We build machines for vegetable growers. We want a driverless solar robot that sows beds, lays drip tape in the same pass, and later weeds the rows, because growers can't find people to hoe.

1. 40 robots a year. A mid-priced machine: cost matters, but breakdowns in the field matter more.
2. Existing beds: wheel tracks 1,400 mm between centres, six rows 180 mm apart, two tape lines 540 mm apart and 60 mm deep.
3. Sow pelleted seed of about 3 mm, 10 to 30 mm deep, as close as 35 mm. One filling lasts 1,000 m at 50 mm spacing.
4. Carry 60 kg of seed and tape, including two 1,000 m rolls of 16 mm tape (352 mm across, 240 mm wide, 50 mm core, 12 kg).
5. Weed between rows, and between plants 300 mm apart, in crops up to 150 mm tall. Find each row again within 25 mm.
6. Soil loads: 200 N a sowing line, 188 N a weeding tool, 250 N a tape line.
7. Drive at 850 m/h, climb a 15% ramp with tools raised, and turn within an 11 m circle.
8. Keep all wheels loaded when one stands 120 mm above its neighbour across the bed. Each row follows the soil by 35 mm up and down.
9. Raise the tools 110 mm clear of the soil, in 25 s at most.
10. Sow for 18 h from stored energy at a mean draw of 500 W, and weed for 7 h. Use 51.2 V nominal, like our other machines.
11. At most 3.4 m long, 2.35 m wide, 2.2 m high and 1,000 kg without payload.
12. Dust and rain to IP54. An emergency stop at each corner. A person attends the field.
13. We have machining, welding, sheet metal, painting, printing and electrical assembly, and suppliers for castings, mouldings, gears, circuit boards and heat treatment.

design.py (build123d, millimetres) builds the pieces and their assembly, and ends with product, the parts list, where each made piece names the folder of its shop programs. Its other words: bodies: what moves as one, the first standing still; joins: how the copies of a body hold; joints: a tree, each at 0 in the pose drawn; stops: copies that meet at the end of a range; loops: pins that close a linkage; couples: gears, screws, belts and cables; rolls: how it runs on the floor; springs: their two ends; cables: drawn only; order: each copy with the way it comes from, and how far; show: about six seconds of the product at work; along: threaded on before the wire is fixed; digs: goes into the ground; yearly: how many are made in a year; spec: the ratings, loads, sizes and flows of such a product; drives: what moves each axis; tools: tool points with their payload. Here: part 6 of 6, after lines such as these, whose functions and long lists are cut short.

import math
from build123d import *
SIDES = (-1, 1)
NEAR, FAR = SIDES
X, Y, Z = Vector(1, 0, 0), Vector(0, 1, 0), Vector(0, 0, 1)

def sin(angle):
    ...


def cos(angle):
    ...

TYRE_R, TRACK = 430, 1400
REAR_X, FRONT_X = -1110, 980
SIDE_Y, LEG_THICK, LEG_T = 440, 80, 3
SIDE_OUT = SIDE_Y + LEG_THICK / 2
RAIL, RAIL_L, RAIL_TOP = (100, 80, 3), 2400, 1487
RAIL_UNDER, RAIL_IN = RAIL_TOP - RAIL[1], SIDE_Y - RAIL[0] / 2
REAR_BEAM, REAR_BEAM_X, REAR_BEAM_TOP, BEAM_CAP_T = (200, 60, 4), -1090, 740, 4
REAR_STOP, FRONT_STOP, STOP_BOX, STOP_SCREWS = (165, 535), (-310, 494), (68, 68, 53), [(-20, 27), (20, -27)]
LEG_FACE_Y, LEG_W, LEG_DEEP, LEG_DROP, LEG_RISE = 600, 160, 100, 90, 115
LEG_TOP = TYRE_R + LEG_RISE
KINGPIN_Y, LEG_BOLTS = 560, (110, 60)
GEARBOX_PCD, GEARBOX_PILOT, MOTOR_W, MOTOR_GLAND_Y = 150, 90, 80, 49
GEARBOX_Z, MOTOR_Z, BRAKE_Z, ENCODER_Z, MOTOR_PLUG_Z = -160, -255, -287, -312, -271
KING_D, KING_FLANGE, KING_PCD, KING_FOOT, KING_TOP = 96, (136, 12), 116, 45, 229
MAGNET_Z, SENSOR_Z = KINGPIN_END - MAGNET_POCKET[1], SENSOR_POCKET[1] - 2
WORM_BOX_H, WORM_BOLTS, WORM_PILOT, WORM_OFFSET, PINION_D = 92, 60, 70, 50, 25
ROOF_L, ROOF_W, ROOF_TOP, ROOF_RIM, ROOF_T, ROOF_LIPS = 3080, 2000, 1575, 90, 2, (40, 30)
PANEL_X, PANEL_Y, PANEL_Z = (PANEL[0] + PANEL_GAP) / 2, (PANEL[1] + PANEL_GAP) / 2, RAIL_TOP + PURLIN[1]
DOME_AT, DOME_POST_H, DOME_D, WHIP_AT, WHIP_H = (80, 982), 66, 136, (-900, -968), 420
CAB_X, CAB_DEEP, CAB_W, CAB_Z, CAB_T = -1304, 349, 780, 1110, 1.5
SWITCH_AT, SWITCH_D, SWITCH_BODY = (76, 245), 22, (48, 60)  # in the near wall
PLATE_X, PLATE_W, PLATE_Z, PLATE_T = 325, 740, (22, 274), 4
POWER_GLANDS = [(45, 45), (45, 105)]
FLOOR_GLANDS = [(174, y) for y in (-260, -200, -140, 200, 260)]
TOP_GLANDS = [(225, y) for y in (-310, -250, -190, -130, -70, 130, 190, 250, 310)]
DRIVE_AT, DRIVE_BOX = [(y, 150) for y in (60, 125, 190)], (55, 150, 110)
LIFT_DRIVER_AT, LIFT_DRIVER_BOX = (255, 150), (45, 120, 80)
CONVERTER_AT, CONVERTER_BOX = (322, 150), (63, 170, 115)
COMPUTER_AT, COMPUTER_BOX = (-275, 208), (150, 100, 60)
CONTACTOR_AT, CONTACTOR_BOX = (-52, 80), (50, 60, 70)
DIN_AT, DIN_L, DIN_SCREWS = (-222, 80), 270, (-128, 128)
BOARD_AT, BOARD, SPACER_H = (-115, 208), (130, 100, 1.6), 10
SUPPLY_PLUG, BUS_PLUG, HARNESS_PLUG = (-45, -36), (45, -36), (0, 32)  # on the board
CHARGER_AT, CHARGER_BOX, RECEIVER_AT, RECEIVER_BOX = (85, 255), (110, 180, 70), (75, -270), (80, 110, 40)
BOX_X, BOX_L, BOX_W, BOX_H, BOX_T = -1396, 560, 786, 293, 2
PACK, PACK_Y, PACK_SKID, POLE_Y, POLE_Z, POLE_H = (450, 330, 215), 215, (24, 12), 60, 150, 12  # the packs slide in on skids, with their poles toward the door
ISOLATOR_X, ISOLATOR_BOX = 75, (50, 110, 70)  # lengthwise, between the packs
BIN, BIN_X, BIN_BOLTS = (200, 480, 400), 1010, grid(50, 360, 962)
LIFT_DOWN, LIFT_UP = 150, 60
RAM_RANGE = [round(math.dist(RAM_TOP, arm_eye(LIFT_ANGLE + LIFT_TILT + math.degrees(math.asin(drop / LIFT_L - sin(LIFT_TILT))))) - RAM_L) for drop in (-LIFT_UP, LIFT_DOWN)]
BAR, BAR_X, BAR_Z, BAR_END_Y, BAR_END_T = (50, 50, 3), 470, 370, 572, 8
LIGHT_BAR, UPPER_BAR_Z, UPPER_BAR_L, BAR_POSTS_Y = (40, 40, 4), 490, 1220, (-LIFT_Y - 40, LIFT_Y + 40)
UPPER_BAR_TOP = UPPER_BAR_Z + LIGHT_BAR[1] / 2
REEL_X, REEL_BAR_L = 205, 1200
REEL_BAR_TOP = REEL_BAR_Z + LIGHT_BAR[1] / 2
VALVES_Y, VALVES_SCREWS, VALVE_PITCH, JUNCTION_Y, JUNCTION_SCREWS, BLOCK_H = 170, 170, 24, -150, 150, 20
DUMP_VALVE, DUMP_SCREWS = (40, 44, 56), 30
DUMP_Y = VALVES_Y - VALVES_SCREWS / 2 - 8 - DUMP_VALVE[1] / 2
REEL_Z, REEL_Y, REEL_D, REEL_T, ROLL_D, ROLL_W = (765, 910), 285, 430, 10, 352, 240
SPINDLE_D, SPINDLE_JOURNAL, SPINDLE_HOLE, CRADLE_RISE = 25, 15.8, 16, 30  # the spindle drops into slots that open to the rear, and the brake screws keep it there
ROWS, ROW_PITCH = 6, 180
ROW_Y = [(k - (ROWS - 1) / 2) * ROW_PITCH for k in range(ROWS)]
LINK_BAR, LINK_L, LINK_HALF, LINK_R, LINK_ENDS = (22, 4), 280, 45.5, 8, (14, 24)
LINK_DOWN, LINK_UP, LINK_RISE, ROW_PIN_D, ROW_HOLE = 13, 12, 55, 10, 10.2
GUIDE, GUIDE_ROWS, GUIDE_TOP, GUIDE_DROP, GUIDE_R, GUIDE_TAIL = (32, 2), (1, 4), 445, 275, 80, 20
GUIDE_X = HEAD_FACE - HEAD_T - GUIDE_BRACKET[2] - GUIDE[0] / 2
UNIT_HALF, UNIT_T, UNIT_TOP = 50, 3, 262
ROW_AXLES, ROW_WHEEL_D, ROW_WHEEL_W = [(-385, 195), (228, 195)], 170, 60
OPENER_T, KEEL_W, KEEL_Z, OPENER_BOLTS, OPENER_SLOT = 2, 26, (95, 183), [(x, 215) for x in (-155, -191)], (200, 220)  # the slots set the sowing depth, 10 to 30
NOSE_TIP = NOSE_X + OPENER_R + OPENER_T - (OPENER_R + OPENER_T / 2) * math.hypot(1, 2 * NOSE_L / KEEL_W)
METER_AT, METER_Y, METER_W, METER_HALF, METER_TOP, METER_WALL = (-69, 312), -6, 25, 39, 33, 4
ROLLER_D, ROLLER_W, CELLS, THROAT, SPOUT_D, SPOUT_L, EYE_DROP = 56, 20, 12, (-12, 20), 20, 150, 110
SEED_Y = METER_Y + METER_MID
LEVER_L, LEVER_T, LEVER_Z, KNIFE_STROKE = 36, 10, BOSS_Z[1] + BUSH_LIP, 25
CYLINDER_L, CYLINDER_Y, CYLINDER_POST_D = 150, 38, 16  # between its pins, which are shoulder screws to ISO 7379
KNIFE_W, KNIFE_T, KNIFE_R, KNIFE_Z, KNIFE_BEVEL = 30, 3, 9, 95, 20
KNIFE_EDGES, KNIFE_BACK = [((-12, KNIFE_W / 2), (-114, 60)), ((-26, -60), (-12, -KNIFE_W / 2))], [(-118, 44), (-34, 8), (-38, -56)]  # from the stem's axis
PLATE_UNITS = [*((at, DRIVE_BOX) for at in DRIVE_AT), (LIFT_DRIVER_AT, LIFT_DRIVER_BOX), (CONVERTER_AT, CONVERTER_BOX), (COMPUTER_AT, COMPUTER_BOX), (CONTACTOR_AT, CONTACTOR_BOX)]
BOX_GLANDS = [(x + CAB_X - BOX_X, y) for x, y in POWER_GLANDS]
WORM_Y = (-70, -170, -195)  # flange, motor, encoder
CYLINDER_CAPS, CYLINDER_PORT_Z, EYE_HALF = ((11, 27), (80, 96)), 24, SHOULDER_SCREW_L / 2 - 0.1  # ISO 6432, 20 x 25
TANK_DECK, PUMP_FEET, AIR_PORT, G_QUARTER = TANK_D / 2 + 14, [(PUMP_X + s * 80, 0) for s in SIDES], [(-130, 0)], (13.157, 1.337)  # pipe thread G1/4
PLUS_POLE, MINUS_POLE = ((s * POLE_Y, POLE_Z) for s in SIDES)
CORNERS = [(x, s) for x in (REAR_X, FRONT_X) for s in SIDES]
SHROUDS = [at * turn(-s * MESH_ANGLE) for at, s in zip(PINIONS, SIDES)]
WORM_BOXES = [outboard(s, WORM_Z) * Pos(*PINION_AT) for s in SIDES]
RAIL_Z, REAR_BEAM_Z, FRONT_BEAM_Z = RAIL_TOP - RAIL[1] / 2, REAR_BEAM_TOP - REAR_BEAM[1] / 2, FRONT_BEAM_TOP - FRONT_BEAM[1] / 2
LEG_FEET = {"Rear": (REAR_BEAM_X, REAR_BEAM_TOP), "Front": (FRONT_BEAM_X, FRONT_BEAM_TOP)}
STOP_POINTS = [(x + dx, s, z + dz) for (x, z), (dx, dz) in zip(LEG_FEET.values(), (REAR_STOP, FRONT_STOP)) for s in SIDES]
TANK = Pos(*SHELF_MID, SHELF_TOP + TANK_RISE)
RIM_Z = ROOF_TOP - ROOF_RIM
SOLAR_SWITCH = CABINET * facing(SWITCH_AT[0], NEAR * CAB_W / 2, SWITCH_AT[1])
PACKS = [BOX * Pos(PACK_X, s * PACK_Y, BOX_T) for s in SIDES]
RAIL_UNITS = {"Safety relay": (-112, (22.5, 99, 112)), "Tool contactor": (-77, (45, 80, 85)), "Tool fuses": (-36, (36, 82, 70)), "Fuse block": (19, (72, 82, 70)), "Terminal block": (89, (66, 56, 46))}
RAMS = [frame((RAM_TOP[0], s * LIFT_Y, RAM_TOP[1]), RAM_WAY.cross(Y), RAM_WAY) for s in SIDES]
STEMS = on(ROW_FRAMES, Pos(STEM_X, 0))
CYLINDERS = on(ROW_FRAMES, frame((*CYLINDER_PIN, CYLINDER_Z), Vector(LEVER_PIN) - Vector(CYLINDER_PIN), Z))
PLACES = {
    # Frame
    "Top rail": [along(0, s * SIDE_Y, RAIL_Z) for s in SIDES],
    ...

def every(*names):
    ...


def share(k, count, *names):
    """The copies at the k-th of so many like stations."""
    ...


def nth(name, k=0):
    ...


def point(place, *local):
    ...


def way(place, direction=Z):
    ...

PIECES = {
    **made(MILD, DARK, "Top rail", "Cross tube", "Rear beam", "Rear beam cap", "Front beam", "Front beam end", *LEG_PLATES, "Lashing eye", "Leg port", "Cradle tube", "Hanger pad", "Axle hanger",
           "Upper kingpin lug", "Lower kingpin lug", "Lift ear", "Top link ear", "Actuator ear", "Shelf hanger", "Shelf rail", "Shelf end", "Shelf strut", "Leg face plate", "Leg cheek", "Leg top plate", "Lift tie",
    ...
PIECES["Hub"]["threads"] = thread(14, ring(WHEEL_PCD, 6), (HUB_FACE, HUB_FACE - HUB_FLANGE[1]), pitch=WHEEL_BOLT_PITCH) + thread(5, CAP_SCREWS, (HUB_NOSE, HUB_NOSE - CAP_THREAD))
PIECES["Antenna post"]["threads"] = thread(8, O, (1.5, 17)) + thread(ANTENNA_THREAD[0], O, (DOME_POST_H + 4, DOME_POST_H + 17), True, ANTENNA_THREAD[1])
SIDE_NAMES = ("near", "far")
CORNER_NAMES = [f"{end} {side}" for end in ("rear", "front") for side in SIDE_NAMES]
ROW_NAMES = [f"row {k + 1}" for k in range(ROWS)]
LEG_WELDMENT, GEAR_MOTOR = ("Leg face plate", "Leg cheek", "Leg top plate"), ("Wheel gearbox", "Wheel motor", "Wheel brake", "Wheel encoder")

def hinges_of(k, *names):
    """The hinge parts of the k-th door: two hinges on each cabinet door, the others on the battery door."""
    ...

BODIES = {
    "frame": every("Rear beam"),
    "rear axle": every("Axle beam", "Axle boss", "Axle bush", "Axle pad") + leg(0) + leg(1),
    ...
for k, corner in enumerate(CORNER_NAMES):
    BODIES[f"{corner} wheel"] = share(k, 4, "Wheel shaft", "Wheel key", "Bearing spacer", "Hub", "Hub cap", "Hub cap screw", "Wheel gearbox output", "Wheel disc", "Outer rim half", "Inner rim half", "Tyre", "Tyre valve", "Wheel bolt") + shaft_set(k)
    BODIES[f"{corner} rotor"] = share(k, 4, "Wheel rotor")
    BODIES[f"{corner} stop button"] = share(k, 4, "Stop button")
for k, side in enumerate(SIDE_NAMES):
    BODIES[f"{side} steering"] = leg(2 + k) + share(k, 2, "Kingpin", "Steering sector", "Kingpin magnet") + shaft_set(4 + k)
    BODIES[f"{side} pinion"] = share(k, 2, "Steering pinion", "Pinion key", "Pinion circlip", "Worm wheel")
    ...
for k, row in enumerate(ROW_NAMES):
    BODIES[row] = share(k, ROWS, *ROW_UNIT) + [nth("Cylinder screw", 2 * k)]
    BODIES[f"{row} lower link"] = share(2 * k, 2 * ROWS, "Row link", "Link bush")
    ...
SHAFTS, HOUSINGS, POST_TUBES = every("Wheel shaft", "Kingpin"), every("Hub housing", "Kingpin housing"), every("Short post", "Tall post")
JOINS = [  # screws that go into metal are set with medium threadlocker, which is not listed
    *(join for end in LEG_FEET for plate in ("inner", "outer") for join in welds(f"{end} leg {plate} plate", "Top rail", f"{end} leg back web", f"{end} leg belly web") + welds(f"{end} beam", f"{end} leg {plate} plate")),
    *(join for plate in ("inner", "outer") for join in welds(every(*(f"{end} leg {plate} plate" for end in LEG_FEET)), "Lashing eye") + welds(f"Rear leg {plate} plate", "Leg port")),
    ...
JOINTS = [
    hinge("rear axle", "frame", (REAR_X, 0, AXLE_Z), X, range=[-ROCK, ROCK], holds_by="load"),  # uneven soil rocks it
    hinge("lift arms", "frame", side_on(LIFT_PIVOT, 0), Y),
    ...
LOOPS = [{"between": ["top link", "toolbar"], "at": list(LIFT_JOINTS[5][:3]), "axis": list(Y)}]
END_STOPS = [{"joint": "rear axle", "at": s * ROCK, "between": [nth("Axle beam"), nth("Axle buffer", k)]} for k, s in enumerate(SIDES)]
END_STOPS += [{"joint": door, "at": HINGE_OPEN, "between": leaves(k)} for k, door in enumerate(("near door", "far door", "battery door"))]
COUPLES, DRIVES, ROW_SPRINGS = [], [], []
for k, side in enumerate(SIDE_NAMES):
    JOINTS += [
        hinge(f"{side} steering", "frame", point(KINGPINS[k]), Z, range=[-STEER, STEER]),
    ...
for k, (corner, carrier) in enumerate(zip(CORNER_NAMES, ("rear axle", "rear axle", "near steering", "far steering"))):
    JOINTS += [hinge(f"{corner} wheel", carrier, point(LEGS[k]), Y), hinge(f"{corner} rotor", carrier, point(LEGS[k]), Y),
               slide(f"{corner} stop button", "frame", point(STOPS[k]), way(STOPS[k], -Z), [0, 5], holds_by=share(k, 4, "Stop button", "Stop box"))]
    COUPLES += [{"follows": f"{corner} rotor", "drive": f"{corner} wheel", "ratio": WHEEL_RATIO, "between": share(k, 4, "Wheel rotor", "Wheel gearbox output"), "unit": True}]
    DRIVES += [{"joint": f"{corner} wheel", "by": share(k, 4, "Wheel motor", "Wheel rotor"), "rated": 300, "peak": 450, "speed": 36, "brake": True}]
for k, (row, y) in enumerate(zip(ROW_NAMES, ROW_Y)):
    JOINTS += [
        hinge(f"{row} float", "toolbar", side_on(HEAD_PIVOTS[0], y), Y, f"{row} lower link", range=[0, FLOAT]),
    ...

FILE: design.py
# ================================================================ Cables and hoses
# Supply rails
#   Solar, 46 V 25 A, 55 V open: two strings of two modules, each on 4 mm2, meet at the two-pole solar switch; 6 mm2 to the charger, which gives the battery 25 A at most.
#   Battery, 51.2 V 200 Ah: two packs in parallel, plus to plus and minus to minus, on 16 mm2. The minus goes by the terminal block to the fuse block's return bar.
#     Isolator, first pole, 100 A fuse: the converter on its fuse, and the contactor; behind that, each on its fuse, three servo drives (40 A peak each) and the compressor (16 A, on 2.5 mm2 and a fuse of 20 A).
#     Isolator, second pole, 32 A fuse: the charger alone, so that the roof can feed nothing while the isolator is open.
#   24 V 25 A from the converter, by the tool fuses: computer and receiver 1.2 A (fuse 3 A), safety relay and the two contactors' coils 1 A (3 A).
#   24 V behind the tool contactor, by the tool fuses: lift driver 8 A (15 A), row board with valves 5 A (7.5 A), brakes by servo drives 1 and 2, 1 A each (3 A).
# Who drives what
#   Servo drive 1: rear wheels; drive 2: front wheels. One hybrid cable a wheel: 3 x 2.5 mm2 for 20 A peak, brake pair, encoder pairs.
#   Servo drive 3: steering motors (3 x 1.5 mm2 and encoder pairs) and the two angle sensors (5 V, own cable).
#   Lift driver: both actuators in step (2 x 1.5 mm2 and position feedback).
#   Row board: six seed motors with their encoders, six valves and six seed sensors, by the toolbar harness and the junction box; the dump valve is on its 24 V.
#   Receiver: two satellite antennas. Computer: whip antenna, and the CAN bus to drives, lift driver, row board and receiver.
#   The four stop buttons lie in series in both channels of the safety relay, which switches only coils and signals: it drops both contactors, whose mirror contacts
#     it watches, and the drives' safe torque off inputs. The brakes then close, and the dump valve vents the knives.
# All rails are under 60 V and float, so frame and boxes have no earth wire.
# Cables are tied to the frame every 300 and end in keyed plugs; ties, plugs and the glands' inserts are not drawn
def cable(d, *route, finish="black rubber"):
    """A route is corners, each carried by the body last named; they are rounded."""
    corners, body, through = [], "frame", []
    for item in route:
        if isinstance(item, str):
            body = item
        else:
            corners.append((body, Vector(item)))
    for k, ((first, p), (second, q)) in enumerate(zip(corners, corners[1:])):
        heading, bend = (q - p).normalized(), min(4 * d + 10, (q - p).length / 2)
        ends = [(first, p + heading * bend * (k > 0)), (second, q - heading * bend * (k < len(corners) - 2))]
        through += [[name, list(at), list(heading)] for name, at in ends[(ends[1][1] - ends[0][1]).length < 1:]]
    return {"d": d, "finish": finish, "through": through}


PLATE_FACE, TOP_GLAND_X, FLOOR_GLAND_X, POWER_X = (CAB_X + x for x in (PLATE_X, TOP_GLANDS[0][0], FLOOR_GLANDS[0][0], POWER_GLANDS[0][0]))
BOX_TOP, RUN_Z, OVER_Z = REAR_BEAM_TOP + BOX_H, RAIL_TOP - 25, RAIL_TOP + 18  # cable runs: under the purlins, over rails and cross tubes


def plug(at, box, dy=0, dz=0):
    return Vector(PLATE_FACE - box[2] - 8, at[0] + dy, CAB_Z + at[1] + dz)


def clipped(name, dy=0, dz=0):
    x, box = RAIL_UNITS[name]
    return Vector(PLATE_FACE - box[2], DIN_AT[0] - x + dy, CAB_Z + DIN_AT[1] + dz)


def board_plug(at):
    return Vector(PLATE_FACE - SPACER_H - BOARD[2] - 8, BOARD_AT[0] - at[0], CAB_Z + BOARD_AT[1] + at[1])


def jumper(d, a, b, x, finish="black rubber"):
    """Between two units in the cabinet, in the plane x."""
    return cable(d, a, (x, a.Y, a.Z), (x, b.Y, b.Z), b, finish=finish)


def by_floor(start, x, y):
    """From a unit, out through a gland in the cabinet's floor."""
    return [start, (x, start.Y, start.Z), (x, y, CAB_Z + 100), (FLOOR_GLAND_X, y, CAB_Z + 45), (FLOOR_GLAND_X, y, BOX_TOP + 9)]


def by_top(start, x, y):
    """From a unit, out through a gland in the cabinet's top and over the cross tube."""
    return [start, (x, start.Y, start.Z), (x, y, RAIL_UNDER - 62), (TOP_GLAND_X, y, RAIL_UNDER - 42), (TOP_GLAND_X, y, OVER_Z), (-930, y, OVER_Z)]


def down_leg(s, y, lane):
    """Forward under the purlins, and down the inner face of a front leg."""
    face = s * (SIDE_Y - LEG_THICK / 2 - 8)
    return [(-840, y, RUN_Z), (400, y, RUN_Z), (520 - lane, face, 1370), (760 - lane, face, 1200 - lane), (930 - lane, face, 1050 - lane), (930 - lane, face, 860)]


def to_solar_switch(s, end):
    """One of the four solar leads, which share a gland in the cabinet's top."""
    x, y, over, under = TOP_GLAND_X + 3.3 * end, TOP_GLANDS[5][1] + 3.3 * s, OVER_Z + 23 - 3.5 * end, RAIL_UNDER - 42 - 3.5 * end
    terminal = SOLAR_TERMINALS + 12 * s * X + (8 - 4 * end) * Z
    return [(-930, y, over), (x, y, over), (x, y, under), (terminal.X, y, under), (terminal.X, 0, terminal.Z), terminal]


CONTACTOR, CONVERTER, COMPUTER = (lambda dy=0, dz=0, at=at, box=box: plug(at, box, dy, dz) for at, box in ((CONTACTOR_AT, CONTACTOR_BOX), (CONVERTER_AT, CONVERTER_BOX), (COMPUTER_AT, COMPUTER_BOX)))
CHARGER_TOP, RECEIVER_TOP = (Vector(CAB_X + at[0], at[1], CAB_Z + CAB_T + box[2]) for at, box in ((CHARGER_AT, CHARGER_BOX), (RECEIVER_AT, RECEIVER_BOX)))
PLUS, MINUS = ([Vector(point(pack, -PACK[0] / 2 - POLE_H, *pole)) for pack in PACKS] for pole in (PLUS_POLE, MINUS_POLE))
SOLAR_TERMINALS = Vector(point(SOLAR_SWITCH, 0, 0, -CAB_T - SWITCH_BODY[1]))
ISOLATOR_TOP = Vector(BOX_X + ISOLATOR_X, 0, REAR_BEAM_TOP + BOX_T + ISOLATOR_BOX[2])
(PLUS_Y, MINUS_Y), LEAD_Z = (y for x, y in POWER_GLANDS), BOX_TOP - 40
JUNCTION_Z, REGULATOR, SWITCH = PANEL_Z + 19, Vector(point(TANK, -205, 0, TANK_DECK + 22)), Vector(point(TANK, -170, 0, TANK_DECK + 90))
FIRST_VALVE_Y, RED_LEAD = VALVES_Y + ROW_Y[0] * VALVE_PITCH / ROW_PITCH, "red rubber"
CABLES = [
    *(cable(9, near, near - out * X, far - out * X, far, finish=finish) for (near, far), out, finish in ((PLUS, 52, RED_LEAD), (MINUS, 38, "black rubber"))),
    cable(9, PLUS[1] + 6 * X + 11 * Z, PLUS[1] + 6 * X + 60 * Z, (PLUS[1].X + 6, 0, PLUS[1].Z + 60), ISOLATOR_TOP - 20 * X + 50 * Z, ISOLATOR_TOP - 20 * X, finish=RED_LEAD),
    cable(9, ISOLATOR_TOP + 15 * X, ISOLATOR_TOP + 15 * X + 90 * Z, (POWER_X, PLUS_Y - 3.5, LEAD_Z), (POWER_X, PLUS_Y - 3.5, CONTACTOR().Z - 12), (-1140, CONTACTOR().Y, CONTACTOR().Z - 12), CONTACTOR(0, -12), finish=RED_LEAD),
    cable(6, ISOLATOR_TOP + 40 * X + 10 * Y, ISOLATOR_TOP + 40 * X + 10 * Y + 90 * Z, (POWER_X, PLUS_Y + 4.5, LEAD_Z), (POWER_X, PLUS_Y + 4.5, CHARGER_TOP.Z + 45), CHARGER_TOP - 75 * Y + 45 * Z, CHARGER_TOP - 75 * Y, finish=RED_LEAD),
    cable(9, MINUS[0] + 3 * X + 11 * Z, (MINUS[0].X + 3, MINUS[0].Y, LEAD_Z - 10), (POWER_X, MINUS_Y - 70, LEAD_Z - 10), (POWER_X, MINUS_Y, LEAD_Z - 10), (POWER_X, MINUS_Y, CAB_Z + 130),
          (-1190, clipped("Terminal block").Y, CAB_Z + 130), clipped("Terminal block") - 70 * X, clipped("Terminal block")),
    jumper(7, CONTACTOR(0, 12), clipped("Fuse block", 28, 12), -1112, RED_LEAD),
    jumper(7, CONTACTOR(10, -12), clipped("Fuse block", -8, -12), -1128, RED_LEAD),
    jumper(9, clipped("Terminal block", 22, -8), clipped("Fuse block", 6, -12), -1098),
    jumper(4, clipped("Safety relay", 0, -18), CONTACTOR(-10, 0), -1105),
    jumper(4, clipped("Safety relay", -6, 18), clipped("Tool contactor", 14, 12), -1108),
    jumper(4, clipped("Safety relay", 6, 18), plug(DRIVE_AT[0], DRIVE_BOX, -8, -31), -1200),
    *(jumper(4, plug(a, DRIVE_BOX, 8, -31), plug(b, DRIVE_BOX, -8, -31), -1118) for a, b in zip(DRIVE_AT, DRIVE_AT[1:])),
    *(jumper(8, clipped("Fuse block", 14 - 11 * k, 12), plug(at, DRIVE_BOX, 0, -42), -1150 - 10 * k) for k, at in enumerate(DRIVE_AT)),
    jumper(7, clipped("Fuse block", -20, 12), CONVERTER(0, -45), -1182),
    jumper(7, CONVERTER(0, -20), clipped("Terminal block", 22, 8), -1192),
    jumper(5, clipped("Terminal block", -22, 8), clipped("Tool fuses", -12, -14), -1120),
    jumper(7, clipped("Terminal block", -10, 8), clipped("Tool contactor", -10, -12), -1135),
    jumper(7, clipped("Tool contactor", -10, 12), clipped("Tool fuses", 12, -14), -1090),
    jumper(5, clipped("Tool fuses", -12, 0), clipped("Safety relay", 0, 6), -1124),
    jumper(5, clipped("Tool fuses", -12, 14), COMPUTER(20, -25), -1075),
    jumper(6, clipped("Tool fuses", 12, 0), plug(LIFT_DRIVER_AT, LIFT_DRIVER_BOX, 0, -25), -1200),
    jumper(6, clipped("Tool fuses", 12, 14), board_plug(SUPPLY_PLUG), -1115),
    *(jumper(4, clipped("Tool fuses", 0, 14 * k), plug(at, DRIVE_BOX, 0, -8), -1186 - 6 * k) for k, at in enumerate(DRIVE_AT[:2])),
    jumper(4, COMPUTER(30, -25), board_plug(BUS_PLUG), -1070),
    jumper(4, COMPUTER(30, -10), plug(DRIVE_AT[0], DRIVE_BOX, -8, -20), -1208),
    *(jumper(4, plug(*a, 8, -20), plug(*b, -8, -20), -1110) for a, b in zip(PLATE_UNITS[:3], PLATE_UNITS[1:4])),
    cable(5, COMPUTER(-30, -10), (RECEIVER_TOP.X, *list(COMPUTER(-30, -10))[1:]), (RECEIVER_TOP.X, COMPUTER(-30).Y, RECEIVER_TOP.Z)),
    cable(6, CHARGER_TOP - 60 * Y, CHARGER_TOP - 60 * Y + 90 * Z, (CHARGER_TOP.X, clipped("Fuse block", -30).Y, CHARGER_TOP.Z + 90), clipped("Fuse block", -30, -10) - 90 * X, clipped("Fuse block", -30, -10)),
    cable(10, SOLAR_TERMINALS - 14 * Z, (SOLAR_TERMINALS.X, CHARGER_TOP.Y, SOLAR_TERMINALS.Z - 14), (SOLAR_TERMINALS.X, CHARGER_TOP.Y, CHARGER_TOP.Z)),
    cable(9, *by_floor(clipped("Fuse block", 20, -12), FLOOR_GLAND_X, FLOOR_GLANDS[2][1]), (-880, FLOOR_GLANDS[2][1], BOX_TOP + 9), (-870, -530, 1060), (-860, -530, SWITCH.Z), SWITCH - 70 * X, SWITCH),
    # Harness and air hose leave their last tie at the front beam, and each hangs in a bight that the toolbar takes up as it drops
    cable(12, *by_top(board_plug(HARNESS_PLUG), -1125, -130), *down_leg(NEAR, -130, 62), (830, -250, 790), "lift arms", (700, -260, 710),
          "toolbar", (640, -240, 530), (590, -160, 540), (570, -160, 665), (BAR_X, JUNCTION_Y - 20, 665), (BAR_X, JUNCTION_Y - 20, UPPER_BAR_TOP + 48)),
    cable(8, REGULATOR + 18 * Y, REGULATOR + 150 * Y, (REGULATOR.X, -340, RUN_Z), *down_leg(NEAR, -340, 78)[1:], (825, -225, 790), "lift arms", (680, -170, 690), (680, -180, 550),
          "toolbar", (600, DUMP_Y, UPPER_BAR_TOP + 18), (BAR_X + DUMP_VALVE[0] / 2, DUMP_Y, UPPER_BAR_TOP + 18)),
    cable(7, "toolbar", *[(BAR_X + x, y, UPPER_BAR_TOP + 38) for x, y in ((32, JUNCTION_Y + 45), (85, JUNCTION_Y + 45), (85, FIRST_VALVE_Y), (45, FIRST_VALVE_Y))]),
    cable(4, "toolbar", *[(BAR_X + x, y, UPPER_BAR_TOP + 42) for x, y in ((32, JUNCTION_Y + 55), (70, JUNCTION_Y + 55), (70, DUMP_Y), (DUMP_VALVE[0] / 2, DUMP_Y))]),
    cable(5, *(at for s in SIDES for at in [(STOP_POINTS[2][0] + 12, s * (SIDE_OUT + 20), z) for z in (STOP_POINTS[2][2] + STOP_BOX[1] / 2, OVER_Z)][::-s])),
    cable(5, (WHIP_AT[0] + 38, WHIP_AT[1], ROOF_TOP + 10), (-820, -985, ROOF_TOP + 14), (-810, -1012, ROOF_TOP + 5), (-810, -1012, RIM_Z - 14), (-810, -900, RIM_Z - 14), (-810, -560, OVER_Z), (-810, -340, OVER_Z + 12),
          *by_top(COMPUTER(0, 25), -1110, -75.5)[::-1]),
]
for k, (side, s) in enumerate(zip(SIDE_NAMES, SIDES)):
    plug_y, plug_z, (rear_x, _, rear_z), (front_x, _, front_z) = s * (LEG_FACE_Y + MOTOR_PLUG_Z), TYRE_R + MOTOR_GLAND_Y, STOP_POINTS[k], STOP_POINTS[2 + k]
    tape_y, stop_y, dome_y, steer_motor = ROW_Y[GUIDE_ROWS[k]], s * (SIDE_OUT + 20), s * DOME_AT[1], Vector(point(WORM_BOXES[k], WORM_OFFSET, sum(WORM_Y[:2]) / 2, 0)) + 30 * Z
    CABLES += [
        cable(11, *by_floor(plug(DRIVE_AT[0], DRIVE_BOX, 0, 5 + 18 * k), -1165, s * 260), (-1205, s * 350, BOX_TOP + 30), (-1215, s * 420, BOX_TOP + 30), (-1215, s * 415, 650), "rear axle", (-1215, plug_y, 530), (REAR_X, plug_y, 530), (REAR_X, plug_y, plug_z)),
        cable(11, *by_top(plug(DRIVE_AT[1], DRIVE_BOX, 0, 20 + 18 * k), -1150, s * 310), *down_leg(s, s * 310, 45), (825, s * 390, 800), (815, s * 470, 600), (850, s * 420, 520),
              f"{side} steering", (890, plug_y, 545), (FRONT_X, plug_y, 545), (FRONT_X, plug_y, plug_z)),
        cable(9, *by_top(plug(DRIVE_AT[2], DRIVE_BOX, 0, 20 + 18 * k), -1138, s * 247), *down_leg(s, s * 247, 15), (990, s * 340, 795), (steer_motor.X, steer_motor.Y, 795), steer_motor),
        cable(4, *by_top(plug(DRIVE_AT[2], DRIVE_BOX, 8 * s, 2), -1128, s * 255), *down_leg(s, s * 255, 0), (1030, s * 392, 820), (1030, s * 520, 820), (FRONT_X, s * KINGPIN_Y, 820), (FRONT_X, s * KINGPIN_Y, LEG_TOP + KING_TOP + SENSOR_Z)),
        cable(9, *by_top(plug(LIFT_DRIVER_AT, LIFT_DRIVER_BOX, 0, 10 + 16 * k), -1118, s * 190), (-840, s * 190, RUN_Z), (440, s * 190, RUN_Z), f"{side} actuator", point(RAMS[k], -70, 0, -50), point(RAMS[k], -70, 0, 22)),
        cable(9, *by_floor(clipped("Safety relay", 6 * s, -8), -1140, s * 200), (-940, s * 200, BOX_TOP + 20), (rear_x, stop_y, 1090), (rear_x, stop_y, rear_z - STOP_BOX[1] / 2)),
        cable(5, (rear_x, stop_y, rear_z + STOP_BOX[1] / 2), (rear_x, stop_y, RAIL_Z), (front_x - 12, stop_y, RAIL_Z), (front_x - 12, stop_y, front_z + STOP_BOX[1] / 2)),
        cable(6, *(at for i in SIDES for at in [(i * x, s * (PANEL_Y + 25), z) for x, z in ((PANEL_X - 50, JUNCTION_Z), (120, JUNCTION_Z), (60, OVER_Z + 15))][::-i])),
        cable(6, (-PANEL_X, s * (PANEL_Y - 40), JUNCTION_Z), (-PANEL_X, s * 330, JUNCTION_Z), (-850, s * 200, OVER_Z + 20), *to_solar_switch(s, 1)),
        cable(6, (PANEL_X, s * (PANEL_Y - 40), JUNCTION_Z), (PANEL_X, s * 280, JUNCTION_Z), (560, s * 280, OVER_Z + 15), (440, s * 280, RUN_Z + 12), (-720, s * 280, RUN_Z + 12), (-850, s * 160, OVER_Z + 27), *to_solar_switch(s, -1)),
        cable(5, (DOME_AT[0] + 45, dome_y, ROOF_TOP + DOME_POST_H + 18), (DOME_AT[0] + 45, dome_y, ROOF_TOP + 30), (DOME_AT[0] + 55, s * 1012, ROOF_TOP), (DOME_AT[0] + 75, s * 1012, RIM_Z - 14), (DOME_AT[0] + 75, s * 900, RIM_Z - 14),
              (DOME_AT[0] + 75, s * 560, OVER_Z), (DOME_AT[0] + 75, s * 330, OVER_Z), (0, -70 + 5.5 * k, RUN_Z), (-840, -70 + 5.5 * k, RUN_Z),
              *by_top(RECEIVER_TOP + (25 + 15 * k) * Y + 120 * Z, -1160, -70 + 5.5 * k)[:1:-1], RECEIVER_TOP + (25 + 15 * k) * Y + 200 * Z, RECEIVER_TOP + (25 + 15 * k) * Y),
        cable(3, "toolbar", (REEL_X + ROLL_D / 2 + 1.5, tape_y, REEL_Z[k]), (REEL_X + ROLL_D / 2 + 1.5, tape_y, REEL_Z[k] - 60), (GUIDE_X, tape_y, GUIDE_TOP + 35), (GUIDE_X, tape_y, GUIDE_TOP - GUIDE_DROP - 30),
              (GUIDE_X - GUIDE_R + 30, tape_y, GUIDE_TOP - GUIDE_DROP - GUIDE_R), (GUIDE_X - GUIDE_R - GUIDE_TAIL - 40, tape_y, GUIDE_TOP - GUIDE_DROP - GUIDE_R), finish="black plastic"),
    ]


def to_row(k, start, crossing, level, dy):
    """From the upper bar over the reel bar, along behind it, and down in a slack span to the k-th row."""
    x, y, z = REEL_X - 28 - 7 * k, ROW_Y[k] + dy, REEL_BAR_TOP + level
    return ["toolbar", start, Vector(start) - 45 * X, (REEL_X + 45, crossing, z), (x, crossing, z), (x - 8, y, z), (95, y, z), ROW_NAMES[k], (25, y, 370)]


for k, y in enumerate(ROW_Y):
    socket, valve = JUNCTION_Y - 10 + y / 12, VALVES_Y + y * VALVE_PITCH / ROW_PITCH
    ports = [Vector(point(CYLINDERS[k], sum(cap) / 2, 0, CYLINDER_PORT_Z)) for cap in CYLINDER_CAPS]
    CABLES += [
        cable(5, *to_row(k, (BAR_X - 32, socket, UPPER_BAR_TOP + 16), socket, 8, METER_Y - 16), (5, y + METER_Y - 16, UNIT_TOP + 2), (METER_AT[0] + 16, y + METER_Y - 16, UNIT_TOP + 2)),
        cable(3, *to_row(k, (BAR_X - 32, socket, UPPER_BAR_TOP + 32), socket, 15, 2), (10, y + 2, 290), (10, y + 2, 232), (METER_AT[0] + 14, y + 2, 232), (METER_AT[0] + 14, y + 2, METER_AT[1] - EYE_DROP + 7)),
        *(cable(4, *to_row(k, (BAR_X - 45, valve + 4 * s, UPPER_BAR_TOP + 34), VALVES_Y + y / 12 + 3 * s, 24 + 3 * s, CYLINDER_Y + 3 * s), port + 40 * Z, port, finish="black plastic") for s, port in zip(SIDES[::-1], ports)),
    ]


# ================================================================ Order of assembly
def put(copies, direction=None, travel=60):
    """One step; a name stands for all its copies."""
    step = {"put": every(copies) if isinstance(copies, str) and copies in PLACES else [copies] if isinstance(copies, str) else copies}
    if isinstance(direction, tuple):
        return {**step, "path": [list(move) for move in direction]}
    return step if direction is None else {**step, "from": list(direction), "travel": travel}


def each(copies, travel=60, direction=Z):
    """Copies that go in along their own axes; those that share a direction share a step."""
    steps = {}
    for copy in every(copies) if isinstance(copies, str) else copies:
        name, number = copy.rsplit("-", 1)
        steps.setdefault(tuple(round(v, 4) + 0 for v in way(PLACES[name][int(number) - 1], direction)), []).append(copy)
    return [put(group, list(heading), travel) for heading, group in steps.items()]


def group(name, steps, direction=None, travel=60):
    return [{"group": name, "steps": steps}, put(f"@{name}", direction, travel)]


def cups(k):
    """The two cups of a housing, each from its own end."""
    return each(share(k, 6, "Bearing cup"), 90)


def wheel_leg(k):
    """A wheel leg with its hub and gear motor. The inner cone is pressed on the loose shaft; the outer one slides on."""
    part, out, (inner, outer) = (lambda *names: share(k, 4, *names)), CORNERS[k][1] * Y, share(k, 6, "Bearing cone")
    shaft = [put(part("Wheel shaft")), put(inner, out, 160), put(part("Bearing spacer"), out, 140), *each(part("Wheel key"), 20, X)]
    housing = [put(part("Hub housing")), *cups(k), *group(f"shaft {k + 1}", shaft, -out, 190), put(outer, out, 110), put(nth("Shaft seal", k), out, 85)]
    return [put(part("Leg top plate")), put(part("Leg face plate"), -Z), put(part("Leg cheek"), -Z), put(part("Leg dowel"), Z, 20), *group(f"hub housing {k + 1}", housing, out, 170),
            put(part(*GEAR_MOTOR, "Wheel gearbox output", "Wheel rotor"), -out, 120), put(part("Housing bolt"), out, 45), put(part("Hub"), out, 90), put(nth("Thrust washer", k), out, 40), put(nth("Shaft nut", k), out, 40),
            put(part("Hub cap"), out, 40), put(part("Hub cap screw"), out, 20), put(part("Motor guard"), -out, 260), *each(part("Guard screw"), 15), put(part("Guard grommet"), Z, 10)]


def frame_side(k):
    out = SIDES[k] * Y
    plates = lambda layer: [nth(f"{end} leg {layer}", k) for end in LEG_FEET]
    return [put(nth("Top rail", k)), put(plates("inner plate"), -Z), put(plates("back web") + plates("belly web"), out, 90), put(plates("outer plate"), out, 20),
            put(every("Lashing eye")[k::2] + [nth("Leg port", k)], out, 90)]


def steering(k):
    """The seal and the lower cone go on the loose kingpin; the upper cone slides on."""
    part, (lower, upper) = (lambda *names: share(k, 2, *names)), share(4 + k, 6, "Bearing cone")
    housing = [put(part("Kingpin housing")), *cups(4 + k)]
    kingpin = [put(part("Steering sector")), put(part("Kingpin"), Z, 30), put(nth("Shaft seal", 4 + k), Z, 175), put(lower, Z, 160)]
    swivel = [*wheel_leg(2 + k), *group(f"kingpin {k + 1}", kingpin, Z, 30), put(share(2 + k, 4, "Leg bolt"), Z, 30)]
    return [*group(f"kingpin housing {k + 1}", housing, -Z, 200), put(part("Kingpin screw"), -Z, 30),
            put(part("Worm gearbox", "Worm wheel", "Steering motor", "Steering rotor", "Steering encoder"), (12 * Z, 200 * X)), put(part("Worm gearbox bolt"), -Z, 30),
            *group(f"pinion {k + 1}", [put(part("Steering pinion")), put(part("Pinion key"), X, 20)], -Z, 130), put(part("Pinion circlip"), Z, 15),
            *group(f"front leg {k + 1}", swivel, -Z, 200), put(upper, Z, 80), put(nth("Thrust washer", 4 + k), Z, 70), put(nth("Shaft nut", 4 + k), Z, 70), put(part("Kingpin magnet"), Z, 30),
            put(part("Pinion guard"), way(SHROUDS[k], X), 100), put(part("Pinion guard screw"), -Z, 65),
            *group(f"kingpin cap {k + 1}", [put(part("Kingpin cap")), put(part("Angle sensor"), -Z, 20)], Z, 30)]


def wheel(k):
    part, out = (lambda *names: share(k, 4, *names)), CORNERS[k][1] * Y
    steps = [put(part("Outer rim half", "Inner rim half", "Wheel disc")), *each(part("Tyre valve"), 40, -Z), put(part("Tyre"), out, 130)]
    return [*group(f"wheel {k + 1}", steps, out, 150), put(part("Wheel bolt"), out, 30)]


def door(k, name, fittings, *move):
    steps = [put(name), *fittings, put(hinges_of(k, "Hinge moving leaf", "Hinge fixed leaf"), -X, 70), *each(hinges_of(k, "Moving leaf screw"), 20)]
    return [*group(name.lower(), steps, *move), *each(hinges_of(k, "Fixed leaf screw"), 20)]


def glands(numbers, clear):
    """Glands from outside, and their nuts through the open door."""
    nuts = [put(nth("Gland nut", k), (Vector(way(PLACES["Gland nut"][k])) * clear, -420 * X)) for k in numbers]
    return [*each([nth("Cable gland", k) for k in numbers], 15), *nuts]


def reel(k):
    part, out = (lambda *names: share(k, 2, *names)), SIDES[k] * Y
    flange = lambda i: group(f"reel flange {2 * k + i + 1}", [put(nth("Reel hub", 2 * k + i)), put(nth("Reel disc", 2 * k + i), -SIDES[i] * Y, 70), *each(share(2 * k + i, 4, "Disc screw"), 20)], SIDES[i] * Y, 200)
    post = lambda i, *move: group(f"post {2 * k + i + 1}", [put(POST_TUBES[2 * k + i]), put(nth("Post foot", 2 * k + i), -Z, 30), put(nth("Post head", 2 * k + i), Z, 30)], *move)
    steps = [put(part("Reel spindle")), put(part("Tape roll"), out, 400), *flange(0), *flange(1), put(part("Reel set screw"), Z, 15)]
    lifted_out = (30 * Vector(-cos(CRADLE_RISE), 0, sin(CRADLE_RISE)), -215 * X, 600 * out)
    return [*post(0, -X), *post(1, out), put(part("Post bolt"), -Z, 130), *group(f"reel {k + 1}", steps, lifted_out), put(part("Brake screw"), Z, 30)]


def row_unit(k):
    part = lambda *names: share(k, ROWS, *names)
    pins = lambda name, clips: [put(name, Y, 125), *each(clips, 20, -X)]
    link = lambda i, *web: group(f"row link {2 * k + i + 1}", [put(nth("Row link", 2 * k + i)), *web, *each(share(2 * k + i, 2 * ROWS, "Link bush"), 10)], -X, 100)
    meter = [put(part("Meter housing")), put(part("Seed gear motor", "Seed motor shaft"), -Y, 30), put(part("Seed motor screw"), Y, 30), put(part("Seed roller"), Y, 30), put(part("Seed brush"), Y, 30),
             put(part("Meter cover"), -Y, 50), put(part("Hopper"), Y, 30), put(part("Hopper screw"), Y, 45), put(part("Seed sensor"), -Z, 60)]
    head = [put(part("Row head")), put(part("Clamp nut"), -X, 30), put(part("Head cheek"), -X, 30), put(part("Link stop"), Y, 100), *link(0), *link(1, put(part("Link web"), Z, 20)), *pins(part("Head pin"), part("Head clip"))]
    hoe = [*each(part("Knife bush"), 20), *group(f"knife stem {k + 1}", [put(part("Knife stem")), put(part("Knife lever"), Z, 15)], Z, 150), put(part("Knife circlip"), -Z, 80),
           put(part("Knife cylinder", "Knife rods"), Z), put(part("Cylinder screw"), Z, 30), put(part("Hoe knife"), -Z, 80), put(part("Knife screw"), X, 20)]
    return [put(part("Row deck")), put(part("Knife boss"), Z), put(part("Cylinder post"), Z, 20), put(part("Row side plate")[0], -Y, 20), put(part("Wheel scraper"), Y, 100), put(part("Row side plate")[1], Y, 20), *hoe,
            *group(f"opener {k + 1}", [put(part("Opener")), put(part("Opener share"), X, 20), *each(part("Opener nut"), 15)], -Z), *each(part("Opener bolt"), 15), put(part("Row wheel", "Row tyre"), -Z, 150),
            *group(f"row head {k + 1}", head, Z, 150), *pins(part("Unit pin"), part("Unit clip")), put(part("Row spring"), Y, 30),
            *group(f"meter {k + 1}", meter, Z, 120), put(part("Meter clamp"), (30 * Z, -75 * X, 200 * Z)), put(part("Star knob"), Z, 42), put(part("Hopper lid"), Z, 20)]


def tape_guide(k):
    part = lambda *names: share(k, 2, *names)
    steps = [put(part("Tape guide")), put(part("Guide bracket"), X, 20), put(part("Tape share"), X, 40), put(part("Guide bush")[1], -X, 20)]
    return [*group(f"tape guide {k + 1}", steps, -Z, 240), put(part("Guide bolt"), X, 20), put(part("Guide bush")[0], Z, 20)]


def roof_rim(k):
    stud = [put("Antenna stud", Z, 20)] if k else []
    return [put(nth("End rim", k)), put(share(k, 2, "Right side rim", "Left side rim"), -SIDES[k] * X), *stud]


GLAND_NUMBERS = range(len(PLACES["Cable gland"]))
CABINET_STEPS = [
    put("Cabinet hood"), put("Cabinet nut", -Z, 20), put("Mounting plate", -X), put("Cabinet tub", -Z, 310), put("Cabinet frame", -X, 20), put("Door collar", -X, 20), *glands(GLAND_NUMBERS[:-len(BOX_GLANDS)], 26),
    put(every("Servo drive", "Lift driver", "Converter", "Computer", "Contactor", "Top hat rail", "Board standoff"), -X, 350), put("Plate screw", -X, 350), put(every(*RAIL_UNITS), -X, 350),
    put("Row board", -X, 350), put("Board screw", -X, 350), put(every("Solar charger", "Satellite receiver"), (26 * Z, -160 * X)), put("Floor screw", -Z, 15),
    put("Solar switch", (60 * Y, -20 * Z, -160 * X)), put("Solar switch nut", -Y, 15), put("Solar switch knob", -Y, 40),
]
ROOF_STEPS = [
    put("Purlin"), put("Purlin nut", -Z, 20), *(put(share(k, 4, "Solar module", "Inner cell field", "Outer cell field"), Z) for k in range(4)), put("Module bolt", -Z, 75),
    *(step for k, s in enumerate(SIDES) for step in group(f"roof rim {k + 1}", roof_rim(k), s * X, ROOF_L / 2)), put("Rim screw", -Z, 20),
]
ORDER = [
    put(every("Rear beam", "Front beam")), *(step for k in (0, 1) for step in group(f"{SIDE_NAMES[k]} side", frame_side(k), Z)), put("Cross tube", Z, 90),
    *(step for k, s in enumerate(SIDES) for step in (put(share(k, 2, "Rear beam cap", "Front beam end"), s * Y, 20), put(share(k, 2, "Upper kingpin lug"), s * Y), put(share(k, 2, "Lower kingpin lug"), -Z))),
    put("Steering stop", -Z, 20), *each("Cradle tube"), put("Hanger pad", -Z), put("Axle hanger", -Z), put(every("Lift ear", "Top link ear"), -X, 90), put("Actuator ear", -Z), put("Shelf hanger", Y, 40), put("Shelf rail", -Z), put("Shelf end", -Z),
    *(put(nth("Shelf strut", k), -Y, 60) for k in (0, 1)), *each("Rail plug", 20), *each(every("Buffer nut", "Stop box nut", "Bin nut"), 20, -Z), *each("Axle buffer", 30),
    *group("rear axle", [put("Axle beam"), *(put(nth("Axle boss", k), s * X, 20) for k, s in enumerate(SIDES)), put("Axle pad", -Z), *each("Axle bush", 30),
                         *group("rear leg 1", wheel_leg(0), -Z), *group("rear leg 2", wheel_leg(1), -Z), put(every("Leg bolt")[:8], Z, 30)], -Z, 100),
    put("Axle pin", -X, 175), put("Axle circlip", X, 15), *steering(0), *steering(1), *(step for k in range(4) for step in wheel(k)),
    *group("cabinet", CABINET_STEPS, (-35 * Z, -450 * X)), put("Cabinet bolt", Z, 100), *door(1, "Far door", [put(nth("Door gasket", 1), X, 30)], -X, 70),
    *door(0, "Near door", [put(nth("Door gasket"), X, 30), put("Lock barrel", -X, 30), put("Lock nut", X, 30), put("Lock plug", X, 30)], (-13.5 * Y, -70 * X)),  # it is hung with its cam turned open, and needn't slide aside
    *group("battery box", [put("Battery tub"), put("Battery box top", Z), put("Battery box end", X, 30), *glands(GLAND_NUMBERS[-len(BOX_GLANDS):], 12)], (3 * Z, -650 * X)),
    put("Battery pack", -X, 560), put("Battery bolt", -Z), put("Isolator", -X, 80), put("Isolator screw", -Z, 15),
    *door(2, "Battery door", [*each("Latch stud", 15), put("Battery gasket", X, 30)], -X, 70),
    *(put(share(k, 2, "Latch base", "Latch hook"), s * Y, 20) for k, s in enumerate(SIDES)), *each("Latch screw", 20),
    *(put(share(k, 4, "Stop box", "Stop button"), s * Y) for k, (x, s) in enumerate(CORNERS)), *each("Stop box screw", 70),
    put(every("Air tank", "Pump motor", "Pump heads", "Pressure switch", "Air regulator"), -Y, 300), put("Tank bolt", -Z, 40),
    *group("lift arms", [put("Lift tie"), *(put(nth("Lift arm", k), s * Y, 20) for k, s in enumerate(SIDES)), *each("Lift bush", 20)], -X, 100),
    *group("top link", [put("Top link"), *each("Top link bush", 10)], -X, 100),
    *each(share(0, 2, "Lift pin"), 45), *each(share(0, 2, "Lift circlip"), 10, -Z),

    *group("toolbar", [put("Toolbar tube"), put("Mast plate", Y, BAR_END_Y + 20), put(every("Toolbar post", "Hitch ear"), Z), put("Upper bar", Y, UPPER_BAR_L),
                       *(put(nth("Toolbar end plate", k), s * Y) for k, s in enumerate(SIDES)), *each("Toolbar stub", 20), *each("Stub gusset", 40, X), put("Side bar", -X, 100),
                       put("Reel bar", Z), *each(every("Bar plug", "Side bar plug"), 20), put(every("Valve block", "Dump valve", "Junction box"), Z), put("Block screw", Z, 65)], -X, 140),
    *each(share(1, 2, "Lift pin"), 45), *each(share(1, 2, "Lift circlip"), 10, -Z),
    put(every("Actuator motor", "Actuator tube", "Actuator rod"), -X, 100), *(put(nth("Actuator pin", k), (45 * s * Y, -400 * X)) for k, s in enumerate(2 * SIDES)),
    *each("Actuator clip", 20, -X), *reel(0), *reel(1),
    *(step for k in range(ROWS) for step in group(ROW_NAMES[k], row_unit(k), -Z, 150)), put("Clamp plate", X, 20), put("Clamp bolt", X, 75), *tape_guide(0), *tape_guide(1),
    *group("seed bin", [put("Seed bin tub"), *(put(nth("Seed bin end", k), s * Y, 20) for k, s in enumerate(SIDES)), *each("Bin lid nut", 20)], Z),
    put("Bin bolt", Z, BIN[2] + 30), put("Seed bin lid", Z, 40), *each("Bin lid screw", 30),
    *group("roof", ROOF_STEPS, Z, 120), *(put(every("Purlin bolt")[k::2], (-108 * Z, 120 * s * Y)) for k, s in enumerate(SIDES)), put(every("Whip antenna", "Whip magnet"), Z, 30), put("Antenna post", Z, 30), put("Satellite antenna", Z, 30),
]


def rows(part, value):
    return {f"{row} {part}": value for row in ROW_NAMES}


def run(distance):
    wheels = math.degrees(2 * distance / ROW_WHEEL_D)
    return {"roll": distance, **rows("press wheel", wheels), **rows("gauge wheel", wheels)}


SOIL_FLOAT = LINK_DOWN - math.degrees(math.asin(sin(LINK_DOWN) - (LIFT_DOWN - ROW_AXLES[0][1] + ROW_WHEEL_D / 2) / LINK_L))
SOWN = 400
SHOW = [
    {"move": {"near lift": RAM_RANGE[1], **rows("float", SOIL_FLOAT)}, "seconds": 1.2},
    {"move": {**run(SOWN), **rows("roller", SOWN), **{f"{side} reel": math.degrees(2 * SOWN / ROLL_D) for side in SIDE_NAMES}}, "seconds": 1.2, "steady": True},
    *({"move": {**run(SOWN + 100 * (k + 1)), **rows("knife", KNIFE_STROKE * (1 - k % 2))}, "seconds": 0.4, "steady": True} for k in range(4)),
    {"move": {"near lift": RAM_RANGE[0], **rows("float", 0)}, "seconds": 1.2},
    {"move": {"near steering": 25, "far steering": 32, "roll": 1000}, "seconds": 1.2},
]

product = {
    "name": "Solar seeding and weeding robot",
    "yearly": 40,
    "pieces": PIECES,
    "bodies": BODIES,
    "joins": JOINS,
    "joints": JOINTS,
    "stops": END_STOPS,
    "loops": LOOPS,
    "couples": COUPLES,
    "springs": ROW_SPRINGS,
    "drives": DRIVES,
    "tools": [{"on": nth("Toolbar tube"), "at": [BAR_X, 0, BAR_Z], "payload_kg": 60}],
    "rolls": {"along": list(X), "wheels": [[f"{corner} wheel", nth("Tyre", k)] for k, corner in enumerate(CORNER_NAMES)]},
    "digs": every("Hoe knife", "Opener", "Opener share", "Tape guide", "Tape share") + every("Guide bush")[1::2],
    "cables": CABLES,
    "order": ORDER,
    "show": SHOW,
    "spec": {"size": [ROOF_L, 2 * DOME_AT[1] + DOME_D, ROOF_TOP + WHIP_H], "grams": 900_000, "volts": 51.2, "watts": 500, "run_hours": 18, "ip": 54,
             "loads": [{"on": nth("Opener share"), "newtons": 200, "way": list(-X), "at": [NOSE_TIP + 20, ROW_Y[0] + SEED_Y, KEEL_Z[0] + 8]},
                       {"on": nth("Hoe knife"), "newtons": 188, "way": list(-X), "at": point(STEMS[0], *[sum(v) / 2 for v in zip(*KNIFE_EDGES[0])], KNIFE_Z)},
                       {"on": nth("Tape share"), "newtons": 250, "way": list(-X), "at": point(PLACES["Tape share"][0], 86, -66, 0)}]},
}
